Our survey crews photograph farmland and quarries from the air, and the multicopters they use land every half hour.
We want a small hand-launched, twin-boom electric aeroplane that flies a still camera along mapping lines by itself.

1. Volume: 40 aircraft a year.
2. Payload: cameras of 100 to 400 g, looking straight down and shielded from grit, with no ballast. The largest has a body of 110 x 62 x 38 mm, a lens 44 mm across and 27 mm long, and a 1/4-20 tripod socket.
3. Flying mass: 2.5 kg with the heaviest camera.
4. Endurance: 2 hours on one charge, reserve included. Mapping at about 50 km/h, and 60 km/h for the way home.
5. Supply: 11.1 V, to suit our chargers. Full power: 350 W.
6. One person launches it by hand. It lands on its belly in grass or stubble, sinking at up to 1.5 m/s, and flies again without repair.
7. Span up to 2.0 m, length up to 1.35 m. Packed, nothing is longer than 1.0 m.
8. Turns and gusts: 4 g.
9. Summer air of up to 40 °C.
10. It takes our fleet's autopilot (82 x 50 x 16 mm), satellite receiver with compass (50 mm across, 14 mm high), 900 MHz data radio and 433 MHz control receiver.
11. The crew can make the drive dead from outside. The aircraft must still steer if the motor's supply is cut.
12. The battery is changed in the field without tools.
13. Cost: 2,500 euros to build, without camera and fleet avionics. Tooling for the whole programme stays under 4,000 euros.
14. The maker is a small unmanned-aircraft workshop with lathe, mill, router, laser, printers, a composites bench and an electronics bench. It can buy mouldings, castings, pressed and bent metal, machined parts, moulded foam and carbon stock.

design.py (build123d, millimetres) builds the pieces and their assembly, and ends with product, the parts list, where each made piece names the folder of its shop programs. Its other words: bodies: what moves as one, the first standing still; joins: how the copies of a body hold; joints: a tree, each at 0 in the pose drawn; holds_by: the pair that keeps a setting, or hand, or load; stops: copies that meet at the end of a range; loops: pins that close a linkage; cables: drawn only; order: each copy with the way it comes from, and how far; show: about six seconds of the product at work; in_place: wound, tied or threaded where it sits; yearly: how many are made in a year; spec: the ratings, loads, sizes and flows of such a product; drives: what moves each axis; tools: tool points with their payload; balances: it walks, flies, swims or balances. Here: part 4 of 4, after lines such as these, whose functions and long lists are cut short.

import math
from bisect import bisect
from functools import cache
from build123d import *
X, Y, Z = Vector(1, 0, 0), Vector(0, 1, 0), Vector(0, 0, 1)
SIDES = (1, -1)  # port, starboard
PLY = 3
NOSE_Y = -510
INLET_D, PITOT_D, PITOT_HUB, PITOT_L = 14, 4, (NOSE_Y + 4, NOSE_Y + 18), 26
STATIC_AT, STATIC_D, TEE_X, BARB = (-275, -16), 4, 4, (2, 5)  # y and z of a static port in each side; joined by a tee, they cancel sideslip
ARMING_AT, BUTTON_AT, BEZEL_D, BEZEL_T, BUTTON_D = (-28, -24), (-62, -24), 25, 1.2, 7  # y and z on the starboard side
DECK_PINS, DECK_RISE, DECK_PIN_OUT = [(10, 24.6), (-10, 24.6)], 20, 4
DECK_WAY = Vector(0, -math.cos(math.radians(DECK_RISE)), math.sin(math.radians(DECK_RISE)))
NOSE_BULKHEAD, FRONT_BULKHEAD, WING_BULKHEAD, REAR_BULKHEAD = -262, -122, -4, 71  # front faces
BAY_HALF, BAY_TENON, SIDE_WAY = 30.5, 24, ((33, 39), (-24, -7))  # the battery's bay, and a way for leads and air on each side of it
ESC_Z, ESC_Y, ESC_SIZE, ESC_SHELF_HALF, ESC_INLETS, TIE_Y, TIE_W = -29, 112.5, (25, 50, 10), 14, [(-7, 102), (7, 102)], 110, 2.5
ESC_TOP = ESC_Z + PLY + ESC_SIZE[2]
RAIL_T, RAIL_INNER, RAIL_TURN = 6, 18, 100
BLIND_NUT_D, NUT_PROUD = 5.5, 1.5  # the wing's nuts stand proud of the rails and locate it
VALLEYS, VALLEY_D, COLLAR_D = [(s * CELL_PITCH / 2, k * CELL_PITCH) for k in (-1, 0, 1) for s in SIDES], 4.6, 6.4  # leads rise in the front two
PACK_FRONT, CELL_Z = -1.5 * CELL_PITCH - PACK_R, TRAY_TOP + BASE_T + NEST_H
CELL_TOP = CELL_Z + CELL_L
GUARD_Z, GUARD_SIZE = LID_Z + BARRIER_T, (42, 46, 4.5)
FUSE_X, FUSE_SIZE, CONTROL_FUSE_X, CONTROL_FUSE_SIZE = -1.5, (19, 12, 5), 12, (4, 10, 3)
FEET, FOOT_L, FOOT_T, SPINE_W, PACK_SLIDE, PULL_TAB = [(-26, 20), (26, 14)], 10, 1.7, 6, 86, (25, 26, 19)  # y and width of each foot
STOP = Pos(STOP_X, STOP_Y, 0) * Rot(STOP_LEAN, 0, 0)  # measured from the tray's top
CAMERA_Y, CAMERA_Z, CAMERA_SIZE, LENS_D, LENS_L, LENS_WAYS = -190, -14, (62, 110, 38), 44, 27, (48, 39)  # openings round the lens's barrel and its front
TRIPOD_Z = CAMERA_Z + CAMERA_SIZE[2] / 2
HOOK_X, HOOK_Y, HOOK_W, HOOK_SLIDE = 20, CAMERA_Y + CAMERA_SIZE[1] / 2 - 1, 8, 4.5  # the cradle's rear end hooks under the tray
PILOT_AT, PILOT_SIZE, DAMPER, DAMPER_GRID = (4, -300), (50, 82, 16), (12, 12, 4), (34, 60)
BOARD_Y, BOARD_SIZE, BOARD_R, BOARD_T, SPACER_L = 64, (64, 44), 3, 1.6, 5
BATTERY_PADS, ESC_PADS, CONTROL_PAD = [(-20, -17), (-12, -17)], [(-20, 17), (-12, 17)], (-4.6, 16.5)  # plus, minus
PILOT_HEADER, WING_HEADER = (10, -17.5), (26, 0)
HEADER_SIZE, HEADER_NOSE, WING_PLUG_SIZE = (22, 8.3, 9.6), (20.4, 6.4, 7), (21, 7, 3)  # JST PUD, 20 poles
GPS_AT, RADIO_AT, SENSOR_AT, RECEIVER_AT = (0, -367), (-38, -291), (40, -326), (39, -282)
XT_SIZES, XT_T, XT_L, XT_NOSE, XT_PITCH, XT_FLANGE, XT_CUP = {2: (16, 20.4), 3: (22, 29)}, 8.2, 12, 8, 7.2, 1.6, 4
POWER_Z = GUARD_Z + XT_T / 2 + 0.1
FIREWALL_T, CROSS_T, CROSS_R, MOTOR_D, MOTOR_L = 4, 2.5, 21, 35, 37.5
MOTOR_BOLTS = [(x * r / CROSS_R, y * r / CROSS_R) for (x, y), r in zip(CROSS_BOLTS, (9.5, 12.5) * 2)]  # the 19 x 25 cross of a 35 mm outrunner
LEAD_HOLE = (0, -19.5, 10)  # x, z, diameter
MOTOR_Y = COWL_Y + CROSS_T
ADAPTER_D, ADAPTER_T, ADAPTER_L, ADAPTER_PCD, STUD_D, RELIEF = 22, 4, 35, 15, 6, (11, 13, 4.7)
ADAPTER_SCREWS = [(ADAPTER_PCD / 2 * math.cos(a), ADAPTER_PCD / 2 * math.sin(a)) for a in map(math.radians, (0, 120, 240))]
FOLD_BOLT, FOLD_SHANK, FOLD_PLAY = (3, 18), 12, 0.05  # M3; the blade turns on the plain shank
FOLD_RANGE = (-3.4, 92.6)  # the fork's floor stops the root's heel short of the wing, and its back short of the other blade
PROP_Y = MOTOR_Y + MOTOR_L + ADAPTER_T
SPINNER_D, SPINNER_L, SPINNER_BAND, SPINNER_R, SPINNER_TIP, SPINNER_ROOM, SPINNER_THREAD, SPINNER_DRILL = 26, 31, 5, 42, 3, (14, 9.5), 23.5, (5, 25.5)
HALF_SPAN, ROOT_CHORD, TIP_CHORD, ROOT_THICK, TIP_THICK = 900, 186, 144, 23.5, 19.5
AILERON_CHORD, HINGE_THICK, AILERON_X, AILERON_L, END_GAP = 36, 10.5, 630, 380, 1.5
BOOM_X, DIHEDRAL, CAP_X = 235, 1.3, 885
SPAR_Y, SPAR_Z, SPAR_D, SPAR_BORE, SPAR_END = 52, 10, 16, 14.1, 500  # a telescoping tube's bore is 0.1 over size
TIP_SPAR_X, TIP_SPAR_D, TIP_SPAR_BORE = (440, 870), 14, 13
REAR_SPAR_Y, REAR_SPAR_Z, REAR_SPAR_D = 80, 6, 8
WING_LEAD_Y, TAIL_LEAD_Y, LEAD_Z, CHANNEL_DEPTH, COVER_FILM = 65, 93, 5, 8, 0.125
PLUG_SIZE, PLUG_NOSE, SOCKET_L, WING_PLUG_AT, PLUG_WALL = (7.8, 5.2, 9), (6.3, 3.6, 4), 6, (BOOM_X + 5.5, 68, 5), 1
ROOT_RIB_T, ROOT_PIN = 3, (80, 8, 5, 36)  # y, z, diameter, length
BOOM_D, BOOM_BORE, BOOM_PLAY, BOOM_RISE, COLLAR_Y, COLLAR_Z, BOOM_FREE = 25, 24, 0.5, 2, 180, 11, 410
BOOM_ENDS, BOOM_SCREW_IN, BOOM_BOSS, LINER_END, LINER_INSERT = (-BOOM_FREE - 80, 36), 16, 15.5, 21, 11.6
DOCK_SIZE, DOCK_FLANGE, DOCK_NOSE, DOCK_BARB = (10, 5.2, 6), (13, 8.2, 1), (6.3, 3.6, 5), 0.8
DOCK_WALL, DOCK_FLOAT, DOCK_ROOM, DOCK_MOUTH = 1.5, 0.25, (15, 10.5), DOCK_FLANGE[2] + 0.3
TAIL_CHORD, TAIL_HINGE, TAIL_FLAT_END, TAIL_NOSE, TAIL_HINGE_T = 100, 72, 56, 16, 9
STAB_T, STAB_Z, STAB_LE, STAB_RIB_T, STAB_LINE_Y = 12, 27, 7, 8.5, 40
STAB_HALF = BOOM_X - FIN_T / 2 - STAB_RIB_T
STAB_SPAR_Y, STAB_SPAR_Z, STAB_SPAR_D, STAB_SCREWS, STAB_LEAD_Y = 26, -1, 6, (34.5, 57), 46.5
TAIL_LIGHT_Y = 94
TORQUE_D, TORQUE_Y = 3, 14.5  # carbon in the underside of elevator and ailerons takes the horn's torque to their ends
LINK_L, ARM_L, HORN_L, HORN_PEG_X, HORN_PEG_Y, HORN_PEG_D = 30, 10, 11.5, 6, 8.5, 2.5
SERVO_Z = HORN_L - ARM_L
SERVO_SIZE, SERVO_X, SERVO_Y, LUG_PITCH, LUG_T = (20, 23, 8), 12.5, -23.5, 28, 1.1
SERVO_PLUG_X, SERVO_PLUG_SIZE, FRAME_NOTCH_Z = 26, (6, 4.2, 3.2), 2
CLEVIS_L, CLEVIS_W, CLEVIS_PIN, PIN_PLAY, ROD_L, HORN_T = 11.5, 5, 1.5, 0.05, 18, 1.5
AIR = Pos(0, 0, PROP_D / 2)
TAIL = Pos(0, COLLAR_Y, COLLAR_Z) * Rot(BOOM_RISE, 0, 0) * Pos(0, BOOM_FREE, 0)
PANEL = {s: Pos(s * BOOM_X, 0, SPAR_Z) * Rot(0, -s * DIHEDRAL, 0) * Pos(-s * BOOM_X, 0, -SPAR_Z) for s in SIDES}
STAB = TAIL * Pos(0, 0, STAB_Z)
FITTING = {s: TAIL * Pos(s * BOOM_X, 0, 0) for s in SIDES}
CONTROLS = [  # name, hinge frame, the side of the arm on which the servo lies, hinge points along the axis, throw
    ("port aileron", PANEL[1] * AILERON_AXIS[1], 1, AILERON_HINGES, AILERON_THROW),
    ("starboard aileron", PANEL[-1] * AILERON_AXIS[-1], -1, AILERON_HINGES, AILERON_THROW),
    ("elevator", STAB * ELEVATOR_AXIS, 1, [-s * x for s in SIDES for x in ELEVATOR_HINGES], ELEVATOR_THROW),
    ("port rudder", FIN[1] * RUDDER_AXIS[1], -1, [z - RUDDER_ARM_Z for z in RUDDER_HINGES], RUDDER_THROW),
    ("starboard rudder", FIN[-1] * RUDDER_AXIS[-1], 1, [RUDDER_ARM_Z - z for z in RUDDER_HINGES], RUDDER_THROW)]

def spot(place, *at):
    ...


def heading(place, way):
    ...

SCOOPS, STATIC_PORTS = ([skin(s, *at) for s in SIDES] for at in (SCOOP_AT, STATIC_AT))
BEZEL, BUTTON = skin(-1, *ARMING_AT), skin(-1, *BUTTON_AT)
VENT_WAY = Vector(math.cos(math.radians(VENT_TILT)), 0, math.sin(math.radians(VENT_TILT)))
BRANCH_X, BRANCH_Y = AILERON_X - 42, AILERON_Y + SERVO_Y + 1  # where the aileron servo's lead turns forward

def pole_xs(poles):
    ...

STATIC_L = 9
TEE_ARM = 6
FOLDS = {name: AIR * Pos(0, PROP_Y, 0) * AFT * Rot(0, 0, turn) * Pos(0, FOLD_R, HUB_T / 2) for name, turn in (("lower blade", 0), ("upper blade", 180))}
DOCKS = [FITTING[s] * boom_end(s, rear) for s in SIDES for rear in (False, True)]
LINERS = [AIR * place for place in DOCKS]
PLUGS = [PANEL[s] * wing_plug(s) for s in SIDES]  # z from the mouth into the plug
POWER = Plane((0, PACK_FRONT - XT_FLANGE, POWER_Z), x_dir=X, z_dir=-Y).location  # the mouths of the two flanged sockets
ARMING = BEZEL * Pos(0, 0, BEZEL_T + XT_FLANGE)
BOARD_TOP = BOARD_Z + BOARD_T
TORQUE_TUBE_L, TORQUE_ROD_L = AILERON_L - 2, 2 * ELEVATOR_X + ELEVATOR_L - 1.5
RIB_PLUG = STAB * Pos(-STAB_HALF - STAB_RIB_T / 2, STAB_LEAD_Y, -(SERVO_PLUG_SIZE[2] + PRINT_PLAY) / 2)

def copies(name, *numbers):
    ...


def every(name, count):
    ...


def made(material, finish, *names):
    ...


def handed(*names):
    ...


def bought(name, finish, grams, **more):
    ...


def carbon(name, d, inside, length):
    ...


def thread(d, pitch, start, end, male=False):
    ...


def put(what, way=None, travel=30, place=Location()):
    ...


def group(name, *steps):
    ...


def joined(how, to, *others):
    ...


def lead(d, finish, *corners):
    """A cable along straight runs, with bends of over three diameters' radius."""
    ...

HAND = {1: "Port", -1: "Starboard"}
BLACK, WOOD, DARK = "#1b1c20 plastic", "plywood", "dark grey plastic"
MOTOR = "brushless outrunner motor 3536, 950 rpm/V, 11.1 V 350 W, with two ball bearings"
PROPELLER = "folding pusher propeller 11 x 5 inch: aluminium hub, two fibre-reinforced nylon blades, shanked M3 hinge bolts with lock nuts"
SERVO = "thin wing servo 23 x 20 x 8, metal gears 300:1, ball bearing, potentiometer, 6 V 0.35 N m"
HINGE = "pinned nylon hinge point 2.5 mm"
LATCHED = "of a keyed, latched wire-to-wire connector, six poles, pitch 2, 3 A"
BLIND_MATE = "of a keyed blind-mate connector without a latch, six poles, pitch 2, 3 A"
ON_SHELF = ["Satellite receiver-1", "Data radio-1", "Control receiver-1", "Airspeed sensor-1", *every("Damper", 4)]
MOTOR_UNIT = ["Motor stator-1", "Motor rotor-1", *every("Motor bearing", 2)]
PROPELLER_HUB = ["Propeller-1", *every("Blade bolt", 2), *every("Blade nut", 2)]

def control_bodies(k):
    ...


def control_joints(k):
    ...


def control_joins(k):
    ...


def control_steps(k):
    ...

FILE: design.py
def panel_steps(n, s):
    hand, place = HAND[s], PANEL[s]
    return [group(f"{hand} wing", put(f"{hand} panel-1"),
                  group(f"{hand} spar", put(f"Panel spar-{n}"), put(f"Tip spar-{n}", X * s, 65, place), put(f"Wing joiner-{n}", -X * s, 110, place), put(f"Joiner pin-{n}", Z, 20, place)),
                  put(f"@{hand} spar", -Z, 25, place),
                  {"put": [f"{hand} root rib-1"], "path": [list(heading(place, -X * s) * 15), list(-X * s * 110)]},
                  put(f"Harness plug-{n}", -X * s, 15, place), put(f"Root pin-{n}", -X * s, 45, place),
                  group(f"{hand} tip", put(f"{hand} tip cap-1"), put(f"{hand} light-1", -X * s, 25, place)), put(f"@{hand} tip", X * s, 15, place),
                  *control_steps(n - 1), put(f"Panel cover-{n}", -Z, 10, place),
                  put(f"Harness socket-{n}", -Z, 10, PLUGS[n - 1])),  # drawn out on its slack lead and latched on, in plain view
            put(f"@{hand} wing", X * s, 120), put(f"Panel screw-{n}", -Z, 15, place)]


def liner_steps(n):
    return [group(f"liner {n}", put(f"Boom liner-{n}"), put(f"Insert-{n + 2}", Y, 10, LINERS[n - 1])), put(f"@liner {n}", -Z, 25, LINERS[n - 1]),
            put(f"Boom plug-{n}", -Z, 15, LINERS[n - 1])]


def receptacle_step(n):
    """Its leads are fed in ahead of it, and a setting rod pushes it down the bore until its ears catch."""
    return put(f"Boom receptacle-{n}", Z, 95, LINERS[n - 1])


def fin_steps(n, s):
    hand = HAND[s]
    return [group(f"{hand} fin", put(f"{hand} tail fitting-1"), receptacle_step(2 * n), *[put("Tail light-1", Y, 15, TAIL)] * (s > 0),
                  put(f"{hand} fin-1", Z, 20, TAIL), put(f"Fin strip-{n}", X * s, 10), put(f"Fin cap-{n}", Z, 15, TAIL), *control_steps(n + 2)),
            put(f"@{hand} fin", X * s, 30), put(copies("Stabiliser screw", 2 * n - 1, 2 * n), X * s, 25),
            group(f"{hand} boom", put(f"Boom-{n}"), *liner_steps(2 * n - 1), *liner_steps(2 * n)),
            put(f"@{hand} boom", -Y, 55, TAIL), put(f"Boom screw-{2 * n}", -X * s, 15)]


WELDS = {"Series plate-1": range(5, 13), "Series plate-2": range(1, 9), "Pole plate-1": range(1, 5), "Pole plate-2": range(9, 13)}  # the cells under each
SERVO_WIRE, LIGHT_WIRE, POWER_WIRE, CONTROL_WIRE = 1.3, 1.2, 3.5, 2.3
ARCH = 3.3 * POWER_WIRE  # a power lead rises so far over its pad


def pad(at, z=BOARD_TOP):
    return at[0], at[1] + BOARD_Y, z


def to_board(d, finish, k, s, y, z):
    """From a panel's socket or a boom's receptacle along its channel, round a slack loop in the well, to the wing's plug on the power board."""
    tail, x, plug_top = y > REAR_SPAR_Y, 5 + SERVO_WIRE * k, BOARD_TOP + HEADER_SIZE[2] + WING_PLUG_SIZE[2]
    socket = DOCKS[2 * SIDES.index(s)] if tail else PLUGS[SIDES.index(s)]
    start = [spot(socket, 0, 0, -DOCK_SIZE[2] - out) + Z * (z - LEAD_Z) for out in (0, 5.6)] if tail else [spot(socket, 0, 0, -SOCKET_L) + Vector(0, y - WING_PLUG_AT[1], z - LEAD_Z)]
    pole = WING_HEADER[0], WING_HEADER[1] + 2 * k - 7
    return lead(d, finish, *start, (s * (BOOM_X - 16), y, z), (x, y, z), (x, y, 15), (x, 130, 15), (x, 130, -2.4), (x, 90, -2.4), pad(pole, -2.4), pad(pole, plug_top))


def to_boom(s, x, y):
    """Down a tail fitting and round a slack loop to the receptacle in its bore."""
    return [spot(FITTING[s], x, *at) for at in ((y, 5), (62, 5), (62, -4.5), (BOOM_ENDS[1] + DOCK_SIZE[2], -1.5))]


def down_boom(d, finish, s, x):
    back = DOCK_MOUTH + PLUG_SIZE[2]
    return lead(d, finish, *(spot(FITTING[s], x, y, 0) for y in (BOOM_ENDS[1] - back, BOOM_ENDS[0] + back)))


def to_root(s, z, shift):
    """Along a panel's channel to the plug in its root rib."""
    x, y, level = WING_PLUG_AT
    return [spot(PANEL[s], s * (x + 22), WING_LEAD_Y, z), spot(PANEL[s], s * (x + PLUG_SIZE[2]), y - 1.5, level + shift)]


def servo_end(k, x=SERVO_PLUG_X):
    """A servo's own lead meets the harness in the plug beside it; the spare length that lets the servo lift out is not drawn"""
    _, frame, side, *_ = CONTROLS[k]
    return spot(frame, side * x, SERVO_Y, SERVO_Z)


def to_autopilot(d, x, y, *corners):
    """Ends from above in one of the autopilot's sockets."""
    top = DAMPER[2] + PILOT_SIZE[2]
    return lead(d, "black rubber", *corners, (PILOT_AT[0] + x, PILOT_AT[1] + y, top + 9), (PILOT_AT[0] + x, PILOT_AT[1] + y, top - 3))


def flying(pole, y):
    """From the power plug forward and across to the starboard wall: slack for the battery's travel."""
    x = pole_xs(3)[pole]
    return [spot(POWER, x, 0, XT_NOSE), (x, y, POWER_Z), (-WAY_X, y, 22)]


def arming_cup(side, along):
    return spot(ARMING, side * along, 0, -XT_L - XT_CUP / 2)


def along_wall(s):
    """From the front bulkhead past the camera, and up behind the avionics shelf."""
    return [(s * WAY_X, FRONT_BULKHEAD - 6, -13), (s * 43, -150, -13), (s * 45, NOSE_BULKHEAD + 12, -13), (s * 45, NOSE_BULKHEAD + 12, 29)]


WAY_X, CUP_SIDE, CUP_Y = sum(SIDE_WAY[0]) / 2, XT_PITCH / 2 + 2.1, PACK_FRONT - XT_FLANGE + XT_L + XT_CUP
RED, BLACK_WIRE, ORANGE = "red rubber", "black rubber", "orange plastic"
# Two feeds leave the 11.1 V 13 Ah battery by its three-pole plug, which is the isolator; their common minus is never switched.
#   Motor, 11.1 V 30 A: through the 40 A fuse, the protection board's switch in plus, the arming plug on the outside of the pod and the power board's shunt,
#     by 14 AWG silicone leads to the 40 A motor controller, and by three 16 AWG leads to the motor. With the arming plug pulled, the controller is dead.
#     The controller holds its current to 35 A and cuts the motor at 3.1 V a cell, before the board would. It senses the rotor by its back voltage,
#     and brakes it electrically; its signal lead comes from the autopilot.
#   Controls, 11.1 V 5 A: tapped ahead of the motor's fuse and the board, through a 7.5 A fuse of their own, so that the aircraft still steers when the motor is cut.
#     A 220 uF electrolytic at the board's inlet damps the lead's ringing as the battery is plugged in.
#     6 V 5 A, from the power board's first converter, to the five servos (0.9 A each when stalled), each behind a resettable fuse, by the wing's plug
#       and a three-core lead; the signals come from the autopilot by its harness.
#     5 V 2 A, from the second converter, to the autopilot by its harness, and from there to satellite receiver, radios, airspeed sensor and camera trigger.
#       The three lights hang on this rail behind the power board's resistors and switch.
#   The arming button, beside the arming plug, goes to the autopilot: unarmed, no signal reaches the motor controller or the servos.
CABLES = [
    *(lead(d, finish, (*at, z), (*at, GUARD_Z + 1))  # in the battery: minus and a balancing tap from the lower plates, plus and a tap from the upper ones
      for d, finish, at, z in zip((POWER_WIRE, 1.2, POWER_WIRE, 1.2), (BLACK_WIRE, ORANGE, RED, ORANGE), (VALLEYS[1], VALLEYS[0], *VALLEYS[4:]), (CELL_Z, CELL_Z, CELL_TOP, CELL_TOP))),
    *(lead(POWER_WIRE, finish, (x, 2 - GUARD_SIZE[1] / 2, POWER_Z), (x, CUP_Y, POWER_Z)) for finish, x in zip((RED, BLACK_WIRE), pole_xs(3))),
    lead(CONTROL_WIRE, RED, (CONTROL_FUSE_X, 32, GUARD_Z + 4), (CONTROL_FUSE_X, 24, GUARD_Z + 6), (XT_PITCH, -20, GUARD_Z + 6), (XT_PITCH, CUP_Y, POWER_Z + 1)),
    lead(POWER_WIRE, RED, *flying(0, -84), (-WAY_X, -84, -20), arming_cup(-1, 16), arming_cup(-1, CUP_SIDE)),
    lead(POWER_WIRE, RED, arming_cup(1, CUP_SIDE), arming_cup(1, 12), (-WAY_X, -6, -20.5), (-WAY_X, 8, -20.5), (-33, 34, BOARD_TOP + ARCH), pad(BATTERY_PADS[0], BOARD_TOP + ARCH), pad(BATTERY_PADS[0])),
    lead(POWER_WIRE, BLACK_WIRE, *flying(1, -92), (-WAY_X, -92, -10), (-WAY_X, 8, -10), (-37.5, BOARD_Y - 10, BOARD_TOP + ARCH), pad(BATTERY_PADS[1], BOARD_TOP + ARCH), pad(BATTERY_PADS[1])),
    lead(CONTROL_WIRE, RED, *flying(2, -100), (-WAY_X, -100, -14), (-WAY_X, 8, -14), (-37.5, 60, -13), (CONTROL_PAD[0], BOARD_Y, -10), pad(CONTROL_PAD, -10), pad(CONTROL_PAD)),
    *(lead(POWER_WIRE, finish, pad(at), pad(at, ESC_TOP + ARCH), (*inlet, ESC_TOP + ARCH), (*inlet, ESC_TOP)) for finish, at, inlet in zip((RED, BLACK_WIRE), ESC_PADS, ESC_INLETS)),
    *(lead(2.5, BLACK_WIRE, (2 * x, ESC_Y + ESC_SIZE[1] / 2, LEAD_HOLE[1] - 1.5), (x, 143, LEAD_HOLE[1] + z), (x, MOTOR_Y, LEAD_HOLE[1] + z)) for x, z in ((-1.4, 0.8), (0, -1.6), (1.4, 0.8))),
    to_autopilot(SERVO_WIRE, 13, 10, (10, 92, ESC_TOP), (10, 92, -7), (17, 84, -7), (17, 42, -7), (33, 41, -8), (WAY_X, 28, -10), (WAY_X, FRONT_BULKHEAD - 6, -10), (42, -150, -10), (43, -244, -10), (43, -244, 29)),
    to_autopilot(2.6, 13, 20, pad(PILOT_HEADER), pad(PILOT_HEADER, -10.8), (WAY_X, 40, -10.8), (WAY_X, 20, -13), *along_wall(1)),
    *(lead(SERVO_WIRE, ORANGE, servo_end(k, SERVO_X + SERVO_SIZE[0] / 2), servo_end(k)) for k in range(len(CONTROLS))),  # the servos' own leads
    *(lead(SERVO_WIRE, ORANGE, servo_end(k), *(spot(PANEL[s], s * BRANCH_X, y, 3.8) for y in (BRANCH_Y, WING_LEAD_Y)), *to_root(s, 3.8, -1)) for k, s in enumerate(SIDES)),
    *(lead(LIGHT_WIRE, RED, *(spot(PANEL[s], s * x, WING_LEAD_Y, z) for x, z in ((CAP_X + 4, LEAD_Z - 0.5), (AILERON_X, 5.8))), *to_root(s, 5.8, 1)) for s in SIDES),
    *(lead(SERVO_WIRE, ORANGE, servo_end(k), *to_boom(s, -s * SERVO_Z, TAIL_HINGE + SERVO_Y)) for k, s in zip((3, 4), SIDES)),
    lead(SERVO_WIRE, ORANGE, servo_end(2), spot(RIB_PLUG, SERVO_PLUG_SIZE[0] / 2, 0, 1.6)),
    lead(SERVO_WIRE, ORANGE, spot(RIB_PLUG, -SERVO_PLUG_SIZE[0] / 2, 0, 1.6), spot(FITTING[-1], -1.5, STAB_LEAD_Y, STAB_Z), *to_boom(-1, -1.5, STAB_LEAD_Y)),
    lead(LIGHT_WIRE, RED, *(spot(FITTING[1], *at) for at in ((0, TAIL_LIGHT_Y - 4, 0), (0, 78, 0), (2, 66, -3), (2, 54, -3), (2, 54, 5.5), (4, 62.5, 5.5), (4, 62.5, -3), (4, 50, -3),
                                                            (1.5, BOOM_ENDS[1] + DOCK_SIZE[2], 0)))),  # its loop lets the light be drawn out for soldering
    *(down_boom(SERVO_WIRE, ORANGE, s, x) for s, x in ((1, -1.5), (-1, 1.5), (-1, -1.5))), down_boom(LIGHT_WIRE, RED, 1, 1.5),
    *(to_board(d, finish, k, s, y, z) for k, (d, finish, s, y, z) in enumerate((
        (LIGHT_WIRE, RED, -1, WING_LEAD_Y + 4, 6), (SERVO_WIRE, ORANGE, -1, WING_LEAD_Y + 2, 4), (SERVO_WIRE, ORANGE, -1, TAIL_LEAD_Y - 1, 4), (SERVO_WIRE, ORANGE, -1, TAIL_LEAD_Y - 1, 6),
        (SERVO_WIRE, ORANGE, 1, TAIL_LEAD_Y - 1, 6), (LIGHT_WIRE, RED, 1, TAIL_LEAD_Y - 1, 4), (SERVO_WIRE, ORANGE, 1, WING_LEAD_Y + 2, 4), (LIGHT_WIRE, RED, 1, WING_LEAD_Y + 4, 6)))),
    to_autopilot(2, -13, -30, (-25, GPS_AT[1], 6), (-33, GPS_AT[1], 6), (-42, GPS_AT[1] + 8, 14), (-36, -342, 29)),
    to_autopilot(2, -13, -20, (RADIO_AT[0], RADIO_AT[1] - 28.5, 6), (RADIO_AT[0], -329, 6), (RADIO_AT[0], -329, 29)),
    to_autopilot(1.5, -13, 20, spot(BUTTON, -BUTTON_D / 2, 0, -8.9), (-41, -105, -20), (-WAY_X, FRONT_BULKHEAD + 6, -14), *along_wall(-1)),
    to_autopilot(1.5, 13, -30, (*SENSOR_AT, 9), (*SENSOR_AT, 29)),
    to_autopilot(1.5, -13, 10, (2, CAMERA_Y - CAMERA_SIZE[1] / 2, 8), (2, -253, 8), (2, -253, 29)),
    to_autopilot(1.3, 13, -20, (RECEIVER_AT[0], RECEIVER_AT[1] - 22.5, 12), (RECEIVER_AT[0], PILOT_AT[1] - 11, 12), (RECEIVER_AT[0], PILOT_AT[1] - 11, 29)),
    # Hoses: total pressure from the probe, static pressure from both ports by the tee.
    lead(3, "clear", (0, NOSE_Y + 1 + PITOT_L, 0), (0, -470, 0), (SENSOR_AT[0] - 3, -425, 5), (SENSOR_AT[0] - 3, SENSOR_AT[1] - 10 - BARB[1], 5)),
    *(lead(3, "clear", *(spot(place, 0, 0, -STATIC_L - BARB[1] - out) for out in (0, 7)), *((TEE_X + s * (TEE_ARM + BARB[1] + out), *STATIC_AT) for out in (7, 0))) for s, place in zip(SIDES, STATIC_PORTS)),

    lead(3, "clear", (TEE_X, STATIC_AT[0] - TEE_ARM - BARB[1], STATIC_AT[1]), (TEE_X, -296, STATIC_AT[1]), *((SENSOR_AT[0] + 3, *at) for at in ((-330, -16), (-360, -16), (-360, 5), (SENSOR_AT[1] - 10 - BARB[1], 5))))]

product = {
    "name": "Surveyor twin-boom mapping aircraft",
    "yearly": 40,
    "pieces": {
        **made("foam", "#1b1c20 paint", "Pod shell", "Hatch", "Deck", "Centre section", *handed("panel", "stabiliser", "fin"), "Aileron", "Elevator half", "Rudder"),
        **made("foam", "dark grey foam", "Camera pad", "Damper", "Window gasket"),
        **made("PA12", BLACK, "Nose cone", "Vent rim", "Nose bumper", "Scoop", "Arming bezel", "Cowl", "Wing seat", "Boom liner", "Camera cradle", "Stabiliser rib", "Fin cap", "Aileron horn",
               "Elevator horn", "Tail horn", "Servo frame", "Battery base", "Lower cell holder", "Upper cell holder", "Battery lid", "Window seat", "Window frame",
               *handed("mount rib", "root fairing", "socket", "root rib", "tip cap", "tail fitting")),
        **made("plywood", WOOD, "Tray", "Nose bulkhead", "Front bulkhead", "Wing bulkhead", "Rear bulkhead", "Nose keel", "Avionics shelf", "Shelf ledge", "Controller shelf", "Wing rail", "Battery stop"),
        **made("PC", BLACK, "Belly skid"),
        **made("PET", BLACK, "Servo cover", "Centre cover", "Panel cover", "Stabiliser cover", "Battery barrier"),
        **made("phenolic laminate", BLACK, "Firewall"),
        **made("aluminium 6061-T6", "aluminium", "Cross mount", "Wing joiner"),
        **made("nickel silver", "nickel", "Series plate", "Pole plate"),
        **made("FR4", "green plastic", "Power board"),
        "Propeller adapter": {**made("aluminium 7075-T6", "aluminium", "Propeller adapter")["Propeller adapter"], "threads": [thread(STUD_D, 1, Z * RELIEF[1], Z * ADAPTER_L, True)]},
        "Spinner": {**made("acetal (POM)", BLACK, "Spinner")["Spinner"], "threads": [thread(STUD_D, 1, Z * SPINNER_ROOM[1], Z * SPINNER_THREAD)]},
        # Carbon stock is bought in lengths; the maker cuts and chamfers it, and drills booms and panel spars
        "Centre spar": carbon("tube 16 x 14, roll-wrapped for torsion, cut to length", SPAR_D, SPAR_BORE, 2 * BOOM_X),
        "Panel spar": carbon("tube 16 x 14, cut and cross-drilled", SPAR_D, SPAR_BORE, SPAR_END - BOOM_X),
        "Tip spar": carbon("tube 14 x 13, cut to length", TIP_SPAR_D, TIP_SPAR_BORE, TIP_SPAR_X[1] - TIP_SPAR_X[0]),
        "Rear spar": carbon("tube 8 x 6", REAR_SPAR_D, REAR_SPAR_D - 2, 2 * BOOM_X),
        "Stabiliser spar": carbon("tube 6 x 4", STAB_SPAR_D, STAB_SPAR_D - 2, 2 * STAB_HALF),
        "Boom": carbon("tube 25 x 24, cut and cross-drilled", BOOM_D, BOOM_BORE, BOOM_ENDS[1] - BOOM_ENDS[0]),
        "Aileron tube": carbon("tube 3 x 2", TORQUE_D, TORQUE_D - 1, TORQUE_TUBE_L),
        "Elevator rod": carbon("rod 3", TORQUE_D, 0, TORQUE_ROD_L),
        "Root pin": carbon("rod 5", ROOT_PIN[2], 0, ROOT_PIN[3]),
        "Pod stiffener": bought("carbon fibre strip 4 x 1.5", DARK, 0.8, material="carbon fibre"),
        "Longeron": bought("glass fibre strip 4 x 1.5", "white plastic", 4.6, material="glass fibre"),  # glass, as an antenna lies beside it
        "Fin strip": bought("carbon fibre strip 6 x 1", BLACK, 1, material="carbon fibre"),
        "Motor stator": bought(MOTOR, "copper", 66, threads=[thread(3, 0.5, (x, -y, 0), (x, -y, 5)) for x, y in MOTOR_BOLTS]),
        "Motor rotor": bought(MOTOR, "black paint", 52, threads=[thread(2.5, 0.45, (x, y, MOTOR_L), (x, y, MOTOR_L - 5.5)) for x, y in ADAPTER_SCREWS]),
        "Motor bearing": bought(MOTOR, "steel", 1),
        "Propeller": bought(PROPELLER, "#3a3c42 paint", 11.3, material="aluminium 6061-T6"),
        "Propeller blade": bought(PROPELLER, "#3a3c42 plastic", 7.2, material="PA6-GF30"),
        "Blade bolt": bought(PROPELLER, "blackened steel", 1.2, material="alloy steel 42CrMo4", threads=[thread(FOLD_BOLT[0], 0.5, -Z * FOLD_SHANK, -Z * FOLD_BOLT[1], True)]),
        "Blade nut": bought(PROPELLER, "blackened steel", 0.4, material="cold-heading steel C10C", threads=[thread(FOLD_BOLT[0], 0.5, (0, 0, 0), Z * 2.4)]),
        "Servo case": bought(SERVO, BLACK, 11),
        "Servo output": bought(SERVO, BLACK, 1),
        "Hinge fork": bought(HINGE, BLACK, 0.06, material="PA6"),
        "Hinge tongue": bought(HINGE, BLACK, 0.06, material="PA6"),
        "Clevis": bought("nylon clevis M2 for a 1.5 mm pin", BLACK, 0.15, material="PA6", threads=[thread(2, 0.4, Y * CLEVIS_L, Y * 5)]),
        "Clevis pin": bought("headed clevis pin 1.5 x 6.5 with a groove for its clip", "steel", 0.1, material="stainless steel 304"),
        "Clevis clip": bought("E-clip DIN 6799 1.2", "steel", 0.01, material="stainless spring steel 301"),
        "Pushrod": {"bought": "ROD M2x18"},
        "Cell": bought("lithium-ion cell 18650, 3.7 V 3.3 Ah 10 A, in a nickel-plated steel can", "green plastic", 45, material="steel DC01"),
        "Protection board": bought("3S lithium-ion protection and balancing board 11.1 V 40 A, switching in plus, with thermistor", "green plastic", 12),
        "Battery sleeve": bought("heat-shrink sleeve", "blue plastic", 4, material="PVC"),
        "Fuse": bought("solder-in fuse link 40 A 32 V", "orange plastic", 1.5),
        "Control fuse": bought("solder-in fuse 7.5 A 32 V", "white plastic", 0.3),
        "Power socket": bought("flanged three-pole connector of the XT60 kind, 60 A, with shrouded contacts", "yellow plastic", 5.5),
        "Power plug": bought("three-pole connector of the XT60 kind, 60 A", "yellow plastic", 5),
        "Arming socket": bought("flanged XT60 connector 60 A with shrouded contacts", BLACK, 4),
        "Arming plug": bought("XT60 loop key 60 A, its poles bridged", "red plastic", 4.5),
        "Wing header": bought("keyed header JST B20B-PUDSS, 20 poles, 3 A", "white plastic", 1.3),
        "Wing plug": bought("latched plug JST PUDP-20V-S, 20 poles, 3 A", "white plastic", 1.2),
        "Harness socket": bought(f"socket {LATCHED}", DARK, 0.5),
        "Harness plug": bought(f"plug {LATCHED}", DARK, 0.6),
        "Boom plug": bought(f"plug {BLIND_MATE}", DARK, 0.6),
        "Boom receptacle": bought(f"floating snap-in panel receptacle {BLIND_MATE}", DARK, 0.7, material="PA6"),
        **{name: bought("keyed three-pole plug and socket, pitch 1.25, 1 A, mated", "white plastic", 0.15) for name in ("Servo plug", "Stabiliser plug")},
        "Controller tie": bought("cable tie 2.5", "black plastic", 0.3, material="PA6"),
        "Grommet": bought("grommet for a 10 mm hole in a 4 mm wall", "black rubber", 0.4, material="rubber"),
        "Motor controller": bought("brushless motor controller 11.1 V 40 A with brake, current limit, low-voltage and signal-loss cut-off and 3.5 mm motor sockets", "blue plastic", 33.5),
        "Autopilot": bought("autopilot controller board in its case, 5 V, 168 MHz, with gyro, accelerometer, magnetometer, barometer and memory card", DARK, 38),
        "Satellite receiver": bought("satellite receiver with compass 5 V", DARK, 22),
        "Data radio": bought("data radio 885 to 915 MHz 500 mW with antenna, 5 V", DARK, 20),
        "Control receiver": bought("control receiver 400 to 455 MHz with antenna, 5 V", DARK, 9),
        "Airspeed sensor": bought("differential pressure sensor 5 V", DARK, 3),
        "Pitot probe": bought("pitot probe 4 mm for total pressure", "aluminium", 1, material="aluminium 6061-T6"),
        "Static port": bought("flush static port 4 mm with hose barb", BLACK, 0.15, material="PA6"),
        "Static tee": bought("hose tee 2 mm", "white plastic", 0.15, material="PA6"),
        "Arming button": bought("arming button 5 V", "red plastic", 2),
        "Camera": bought("compact still camera with its own battery and trigger socket", DARK, 400, threads=[thread(6.35, 1.27, *((CAMERA_SIZE[0] / 2 - deep, 0, TRIPOD_Z - CAMERA_Z) for deep in (0, 7)))]),
        "Camera window": bought("optical window 40 x 3", "clear", 9.4, material="glass"),
        "Tripod screw": bought("camera screw 1/4-20 x 8", "steel", 4, material="stainless steel 304", threads=[thread(6.35, 1.27, (0, 0, 0), (0, 0, -8), True)]),
        "Blind nut": bought("blind nut M4 x 7.5", "zinc steel", 1.3, material="steel DC01", threads=[thread(4, 0.7, -Z, Z * (RAIL_T + NUT_PROUD))]),
        "Tray nut": bought("blind nut M4 x 3", "zinc steel", 0.9, material="steel DC01", threads=[thread(4, 0.7, -Z, Z * PLY)]),
        "Board nut": bought("blind nut M3 x 3", "zinc steel", 0.6, material="steel DC01", threads=[thread(3, 0.5, -Z, Z * PLY)]),
        "Board spacer": bought("nylon spacer 6 x 3.2 x 5", "white plastic", 0.1, material="PA6"),
        "Wing screw": bought("nylon cap screw M4 x 16", "white plastic", 0.4, material="PA6", threads=[thread(4, 0.7, (0, 0, 0), (0, 0, -16), True)]),
        "Port light": {"bought": "LED 3", "finish": "red plastic"},
        "Starboard light": {"bought": "LED 3", "finish": "green plastic"},
        "Tail light": {"bought": "LED 3", "finish": "clear"},
        # Motor, adapter, cradle, board, window, panel and boom screws have a nylon locking patch
        **{name: {"bought": size} for name, size in (
            ("Magnet", "MAGNET 5x3"), ("Hatch pin", "ISO2338 3x12"), ("Deck pin", "ISO2338 3x12"), ("Joiner pin", "ISO2338 3x16"),
            ("Cradle screw", "ISO4762 M4x10"), ("Board screw", "ISO7380 M3x12"),
            ("Motor screw", "ISO10642 M3x6"), ("Mount screw", "ISO4762 M3x12"), ("Mount nut", "ISO10511 M3"), ("Adapter screw", "ISO4762 M2.5x6"),
            ("Propeller washer", "ISO7089 M6"), ("Propeller nut", "ISO7040 M6"), ("Insert", "INSERT M3x4"), ("Servo screw", "TAPPING 1.7x4.5"), ("Clevis nut", "ISO4032 M2"))},
        **{name: {"bought": size, "finish": "blackened steel"} for name, size in (
            ("Cowl screw", "TAPPING 2x8"), ("Socket screw", "TAPPING 2.2x6.5"), ("Window screw", "ISO7380 M3x6"), ("Panel screw", "ISO7380 M3x8"), ("Boom screw", "ISO7380 M3x8"), ("Stabiliser screw", "TAPPING 2.9x16"))}},
    "bodies": {
        "airframe": ["Pod shell-1"],
        "propeller": ["Motor rotor-1", "Propeller adapter-1", *every("Adapter screw", 3), *PROPELLER_HUB, "Propeller washer-1", "Propeller nut-1", "Spinner-1"],
        **{name: [f"Propeller blade-{n}"] for n, name in enumerate(FOLDS, 1)},
        **{name: members for k in range(len(CONTROLS)) for name, members in control_bodies(k).items()}},
    "joins": [
        # Skid, longerons and root fairings are bonded to the foam over their whole length.
        *joined("glue", "Pod shell-1", "Nose cone-1", "Nose bumper-1", "Belly skid-1", "Firewall-1", "Window seat-1", *every("Wing seat", 2), "Avionics shelf-1", *every("Pod stiffener", 2), *every("Longeron", 2), *every("Magnet", 6), *every("Hatch pin", 2), *every("Wing rail", 2)),
        *(join for to in ("Pod shell-1", "Tray-1") for join in joined("glue", to, "Nose bulkhead-1", "Front bulkhead-1", "Wing bulkhead-1", "Rear bulkhead-1")),
        *joined("glue", "Hatch-1", "Vent rim-1", *copies("Magnet", 7, 8, 9, 10)),
        *joined("glue", "Deck-1", "Port root fairing-1", "Starboard root fairing-1", *copies("Magnet", 11, 12), *every("Deck pin", 2)),
        *([f"Magnet-{n}", f"Magnet-{n + 6}", "magnet"] for n in range(1, 7)),
        *(join for to in ("Rear bulkhead-1", "Firewall-1") for join in joined("glue", to, "Controller shelf-1", *every("Wing rail", 2))),
        *(join for n in (1, 2) for join in joined("glue", f"Wing rail-{n}", "Wing bulkhead-1", f"Longeron-{n}")),
        *(join for n in (1, 2) for join in joined("glue", f"Shelf ledge-{n}", "Pod shell-1", "Avionics shelf-1", f"Longeron-{n}")),
        *joined("glue", "Controller shelf-1", *every("Board nut", 4), *every("Board spacer", 4)),
        ["Window seat-1", "Tray-1", "glue"], ["Window gasket-1", "Window frame-1", "glue"], *joined("press", "Window seat-1", *copies("Insert", 7, 8)),
        *joined("glue", "Nose keel-1", "Pod shell-1", "Nose bumper-1", "Nose bulkhead-1", "Avionics shelf-1", "Static tee-1"),
        *joined("glue", "Pod shell-1", *every("Scoop", 2), *every("Static port", 2), "Arming bezel-1", "Arming button-1"),
        # The power plug and the arming plug are held by their sprung contacts and pull off by hand
        ["Power plug-1", "Power socket-1", "press"], ["Arming plug-1", "Arming socket-1", "press"],
        ["Wing header-1", "Power board-1", "solder"], ["Wing plug-1", "Wing header-1", "snap"], *([f"Harness socket-{n}", f"Harness plug-{n}", "snap"] for n in (1, 2)),
        # The avionics sit on double-sided tape, and the servo covers are self-adhesive: all come off again
        *joined("glue", "Autopilot-1", *every("Damper", 4)),
        *joined("glue", "Avionics shelf-1", "Nose bulkhead-1", *ON_SHELF),
        ["Pitot probe-1", "Nose cone-1", "glue"], *joined("tie", "Controller tie-1", "Motor controller-1", "Controller shelf-1"), ["Camera pad-1", "Camera cradle-1", "glue"],
        *([f"Blind nut-{n}", to, "glue"] for n, to in enumerate(copies("Wing rail", 1, 1, 2, 2), 1)), *joined("glue", "Tray-1", *every("Tray nut", 2)),
        *(join for metal, cells in WELDS.items() for join in joined("weld", metal, *copies("Cell", *cells))),
        *(join for holder in ("Lower cell holder-1", "Upper cell holder-1") for join in joined("glue", holder, *copies("Cell", 1, 4, 9, 12))),
        ["Battery base-1", "Lower cell holder-1", "glue"], ["Battery lid-1", "Upper cell holder-1", "glue"],
        *joined("glue", "Battery barrier-1", "Upper cell holder-1", "Protection board-1"), *joined("solder", "Protection board-1", "Fuse-1", "Control fuse-1"),
        *joined("glue", "Battery sleeve-1", *copies("Cell", 1, 12)),  # shrunk on
        ["Battery stop-1", "Battery base-1", "rests"],
        *joined("glue", "Centre section-1", "Centre spar-1", "Rear spar-1", *every("Centre cover", 2)),
        # A panel's lift passes through its joiner, which slides in the centre spar; the root pin clocks it, and the screw only keeps it on.
        *(join for n, hand in enumerate(HAND.values(), 1) for join in (
            *joined("glue", f"{hand} mount rib-1", "Centre section-1", "Centre spar-1", "Rear spar-1"),
            *joined("glue", f"{hand} socket-1", "Centre section-1", "Centre spar-1", "Rear spar-1"),
            [f"Harness plug-{n}", f"{hand} root rib-1", "glue"], *([f"Boom plug-{k}", f"Boom liner-{k}", "glue"] for k in (2 * n - 1, 2 * n)),
            [f"Boom receptacle-{2 * n - 1}", f"{hand} socket-1", "snap"], [f"Boom receptacle-{2 * n}", f"{hand} tail fitting-1", "snap"],
            [f"Joiner pin-{n}", f"Wing joiner-{n}", "glue"],
            *joined("glue", f"Boom-{n}", *copies("Boom liner", 2 * n - 1, 2 * n)),
            *joined("glue", f"{hand} panel-1", f"Panel spar-{n}", f"Tip spar-{n}", f"{hand} root rib-1", f"{hand} tip cap-1", f"Root pin-{n}", f"Panel cover-{n}"),
            *joined("glue", f"Panel spar-{n}", f"Wing joiner-{n}", f"Tip spar-{n}", f"{hand} root rib-1"), [f"{hand} light-1", f"{hand} tip cap-1", "glue"],
            [f"Insert-{n}", f"{hand} socket-1", "press"], *([f"Insert-{k + 2}", f"Boom liner-{k}", "press"] for k in (2 * n - 1, 2 * n)),  # knurled and melted in
            *joined("glue", f"{hand} fin-1", f"{hand} tail fitting-1", f"Fin cap-{n}", f"Fin strip-{n}"), [f"Fin strip-{n}", f"{hand} tail fitting-1", "glue"],
            *joined("glue", f"{hand} stabiliser-1", "Stabiliser spar-1", f"Stabiliser rib-{n}", f"Stabiliser cover-{n}"), [f"Stabiliser rib-{n}", "Stabiliser spar-1", "glue"])),
        ["Port stabiliser-1", "Starboard stabiliser-1", "glue"], ["Tail light-1", "Port tail fitting-1", "glue"], ["Stabiliser plug-1", "Stabiliser rib-2", "glue"],
        *(join for k in range(len(CONTROLS)) for join in control_joins(k))],
    # The propeller turns anticlockwise as seen from behind, so its drag tightens the lock nut and the spinner.
    "joints": [{"name": "propeller", "type": "hinge", "on": "airframe", "moves": "propeller", "at": list(spot(AIR, 0, MOTOR_Y + MOTOR_L / 2, 0)), "axis": [0, 1, 0]},
               *({"name": name, "type": "hinge", "on": "propeller", "moves": name, "at": list(place.position), "axis": list(heading(place, X)), "range": list(FOLD_RANGE), "holds_by": "load"}
                 for name, place in FOLDS.items()),
               *(joint for k in range(len(CONTROLS)) for joint in control_joints(k))],
    "stops": [{"joint": name, "at": end, "between": [f"Propeller blade-{n}", "Propeller-1"]} for n, name in enumerate(FOLDS, 1) for end in FOLD_RANGE],
    "loops": [{"between": [f"{name} rod", name], "at": list(spot(AIR * frame, 0, 0, HORN_L)), "axis": list(heading(frame, X))} for name, frame, *_ in CONTROLS],
    "drives": [{"joint": "propeller", "by": ["Motor stator-1", "Motor rotor-1"], "rated": 0.28, "peak": 0.35, "speed": 54000},
               *({"joint": name, "by": [f"Servo case-{n}", f"Servo output-{n}"], "rated": 0.14, "peak": 0.4, "speed": 370} for n, (name, *_) in enumerate(CONTROLS, 1))],
    "tools": [{"on": "Camera cradle-1", "at": list(spot(AIR, 0, CAMERA_Y, CAMERA_Z)), "payload_kg": 0.4}],
    "balances": True,
    "cables": CABLES,
    "order": [
        put("Pod shell-1"), put([*every("Magnet", 6), *every("Hatch pin", 2)], Z, 15), put("Pod stiffener-1", X, 15), put("Pod stiffener-2", -X, 15), put("Longeron-1", -X, 15), put("Longeron-2", X, 15),
        put(["Belly skid-1", "Nose bumper-1"], -Z, 15), group("window seat", put("Window seat-1"), put(copies("Insert", 7, 8), -Z, 12)), put("@window seat", Z, 20),
        group("frame", put("Tray-1"), put([*every("Tray nut", 2), "Front bulkhead-1", "Wing bulkhead-1"], -Z, 50), put("Nose bulkhead-1", -Y, 10), put("Rear bulkhead-1", Y, 10),
              put("Nose keel-1", -Y, 10), put("Static tee-1", X, 15),
              group("power", put("Controller shelf-1"), put(every("Board nut", 4), -Z, 10), put(every("Board spacer", 4), Z, 15), put("Motor controller-1", Z, 30), {"put": ["Controller tie-1"], "in_place": "tied"}),
              put("@power", Z, 30)),
        put("@frame", Z, 60),
        *(put(f"{kind}-{n}", Z, 20, place) for kind, places in (("Scoop", SCOOPS), ("Static port", STATIC_PORTS), ("Arming button", [BUTTON])) for n, place in enumerate(places, 1)),
        group("arming", put("Arming bezel-1"), put("Arming socket-1", Z, 20, BEZEL), put(copies("Socket screw", 3, 4), Z, 10, BEZEL)), put("@arming", Z, 20, BEZEL),
        *(step for n in (1, 2) for step in (group(f"rail {n}", put(f"Wing rail-{n}"), put(copies("Blind nut", 2 * n - 1, 2 * n), -Z, 10)), put(f"@rail {n}", Z, 20))),
        put([*every("Wing seat", 2), *every("Shelf ledge", 2)], Z, 15),
        group("board", put("Power board-1"), put("Wing header-1", Z, 10)), put("@board", Z, 40), put(every("Board screw", 4), Z, 40),
        group("nose", put("Nose cone-1"), put("Pitot probe-1", Y, 55)), put("@nose", -Y, 20),
        put("Avionics shelf-1", Z, 20), put(ON_SHELF, Z, 25), put("Autopilot-1", Z, 25),
        group("drive", put(MOTOR_UNIT), put("Cross mount-1", -Y, 10), put(every("Motor screw", 4), -Y, 10),
              group("wall", put("Firewall-1"), put("Grommet-1", Y, 10)), put("@wall", -Y, 10), put(every("Mount screw", 4), Y, 50), put(every("Mount nut", 4), -Y, 10),
              put("Propeller adapter-1", Y, 10), put(every("Adapter screw", 3), Y, 35)),
        put("@drive", Y, 20),
        group("centre", put("Centre section-1"), put(["Port mount rib-1", "Starboard mount rib-1"], -Z, 30), put(["Centre spar-1", "Rear spar-1"], X, 480),
              *(step for n, s in enumerate(SIDES, 1) for step in (group(f"socket {n}", put(f"{HAND[s]} socket-1"), put(f"Insert-{n}", -Z, 15, PANEL[s]), receptacle_step(2 * n - 1)),
                                                                  put(f"@socket {n}", X * s, 30))),
              put(every("Centre cover", 2), -Z, 10)),
        put("Wing plug-1", Z, 15), put("@centre", Z, 45), put(every("Wing screw", 4), Z, 35),
        *(step for n, s in enumerate(SIDES, 1) for step in panel_steps(n, s)),
        group("tail", put("Stabiliser spar-1"), put("Port stabiliser-1", Z, 15, TAIL), put("Starboard stabiliser-1", Z, 15, TAIL), put("Stabiliser rib-1", X, 15), put("Stabiliser rib-2", -X, 15),
              put("Stabiliser plug-1", -X, 15), put(every("Stabiliser cover", 2), -Z, 10, TAIL), *control_steps(2), *(step for n, s in enumerate(SIDES, 1) for step in fin_steps(n, s))),
        put("@tail", Y, 95, TAIL), put(copies("Boom screw", 1, 3), -Z, 15, TAIL),
        put("Cowl-1", Y, 85), put(every("Cowl screw", 3), Y, 50),
        put([*PROPELLER_HUB, *every("Propeller blade", 2)], Y, 35), put("Propeller washer-1", Y, 25), put("Propeller nut-1", Y, 25), put("Spinner-1", Y, 25),
        group("deck", put("Deck-1"), put(copies("Magnet", 11, 12), -Z, 10), put(every("Deck pin", 2), -DECK_WAY, 12), put("Port root fairing-1", X, 30), put("Starboard root fairing-1", -X, 30)),
        {"put": ["@deck"], "path": [list(DECK_WAY * (DECK_PIN_OUT + 3)), [0, 0, 50]]},
        put("Camera window-1", -Z, 15), group("window", put("Window frame-1"), put("Window gasket-1", Z, 10)), put("@window", -Z, 15), put(every("Window screw", 2), -Z, 15),
        group("payload", put("Camera cradle-1"), put("Camera pad-1", Z, 35), put("Camera-1", Z, 60), put("Tripod screw-1", X, 15)),
        {"put": ["@payload"], "path": [[0, HOOK_SLIDE, 0], [0, 0, 80]]}, put(every("Cradle screw", 2), Z, 60),
        group("battery", put("Lower cell holder-1"), put(every("Cell", 12), Z, 10), put("Battery sleeve-1", Z, 70), put("Upper cell holder-1", Z, 10),
              put(["Series plate-1", "Pole plate-1"], -Z, 10), put("Battery base-1", -Z, 10), put(["Series plate-2", "Pole plate-2"], Z, 10), put("Battery barrier-1", Z, 10),
              put("Protection board-1", Z, 10), put(["Fuse-1", "Control fuse-1"], Z, 10),
              group("lid", put("Battery lid-1"), put("Power socket-1", -Y, 20), put(copies("Socket screw", 1, 2), -Y, 10)), put("@lid", Z, 15)),
        {"put": ["@battery"], "path": [[0, -PACK_SLIDE, 0], [0, 0, 100]]}, put("Battery stop-1", Z, 60, STOP), put("Power plug-1", -Y, 15),
        group("hatch", put("Hatch-1"), put(copies("Magnet", 7, 8, 9, 10), -Z, 10), put("Vent rim-1", VENT_WAY, 15)), put("@hatch", Z, 70),
        put("Arming plug-1", Z, 15, BEZEL)],
    "show": [
        {"move": {"propeller": 720}, "seconds": 1, "steady": True},
        {"move": {"propeller": 2160, "elevator": 18}, "seconds": 1, "steady": True},
        {"move": {"propeller": 3960, "elevator": 6, "port aileron": 20, "starboard aileron": -20, "port rudder": 24, "starboard rudder": -24}, "seconds": 1.3, "steady": True},
        {"move": {"propeller": 6120, "elevator": -15, "port aileron": -20, "starboard aileron": 20, "port rudder": -24, "starboard rudder": 24}, "seconds": 1.6, "steady": True},
        {"move": {"propeller": 7560, "elevator": 0, "port aileron": 0, "starboard aileron": 0, "port rudder": 0, "starboard rudder": 0}, "seconds": 1.1, "steady": True},
        {"move": {name: 90 for name in FOLDS}, "seconds": 0.8}],
    "spec": {"size": [2 * HALF_SPAN, 1200, None], "grams": 2500, "volts": 11.1, "watts": 350, "run_hours": 2,
             "loads": [*({"on": f"Tip spar-{n}", "newtons": 39, "way": [0, 0, 1], "at": list(spot(AIR * PANEL[s], s * 550, SPAR_Y, SPAR_Z))} for n, s in enumerate(SIDES, 1)),  # a panel's lift at 4 g
                       {"on": "Stabiliser spar-1", "newtons": 6, "way": [0, 0, -1], "at": list(spot(AIR * STAB, 0, STAB_SPAR_Y, STAB_SPAR_Z))},  # full elevator at top speed
                       {"on": "Propeller adapter-1", "newtons": 15, "way": [0, -1, 0], "at": list(spot(AIR, 0, PROP_Y, 0))}]}}  # full thrust
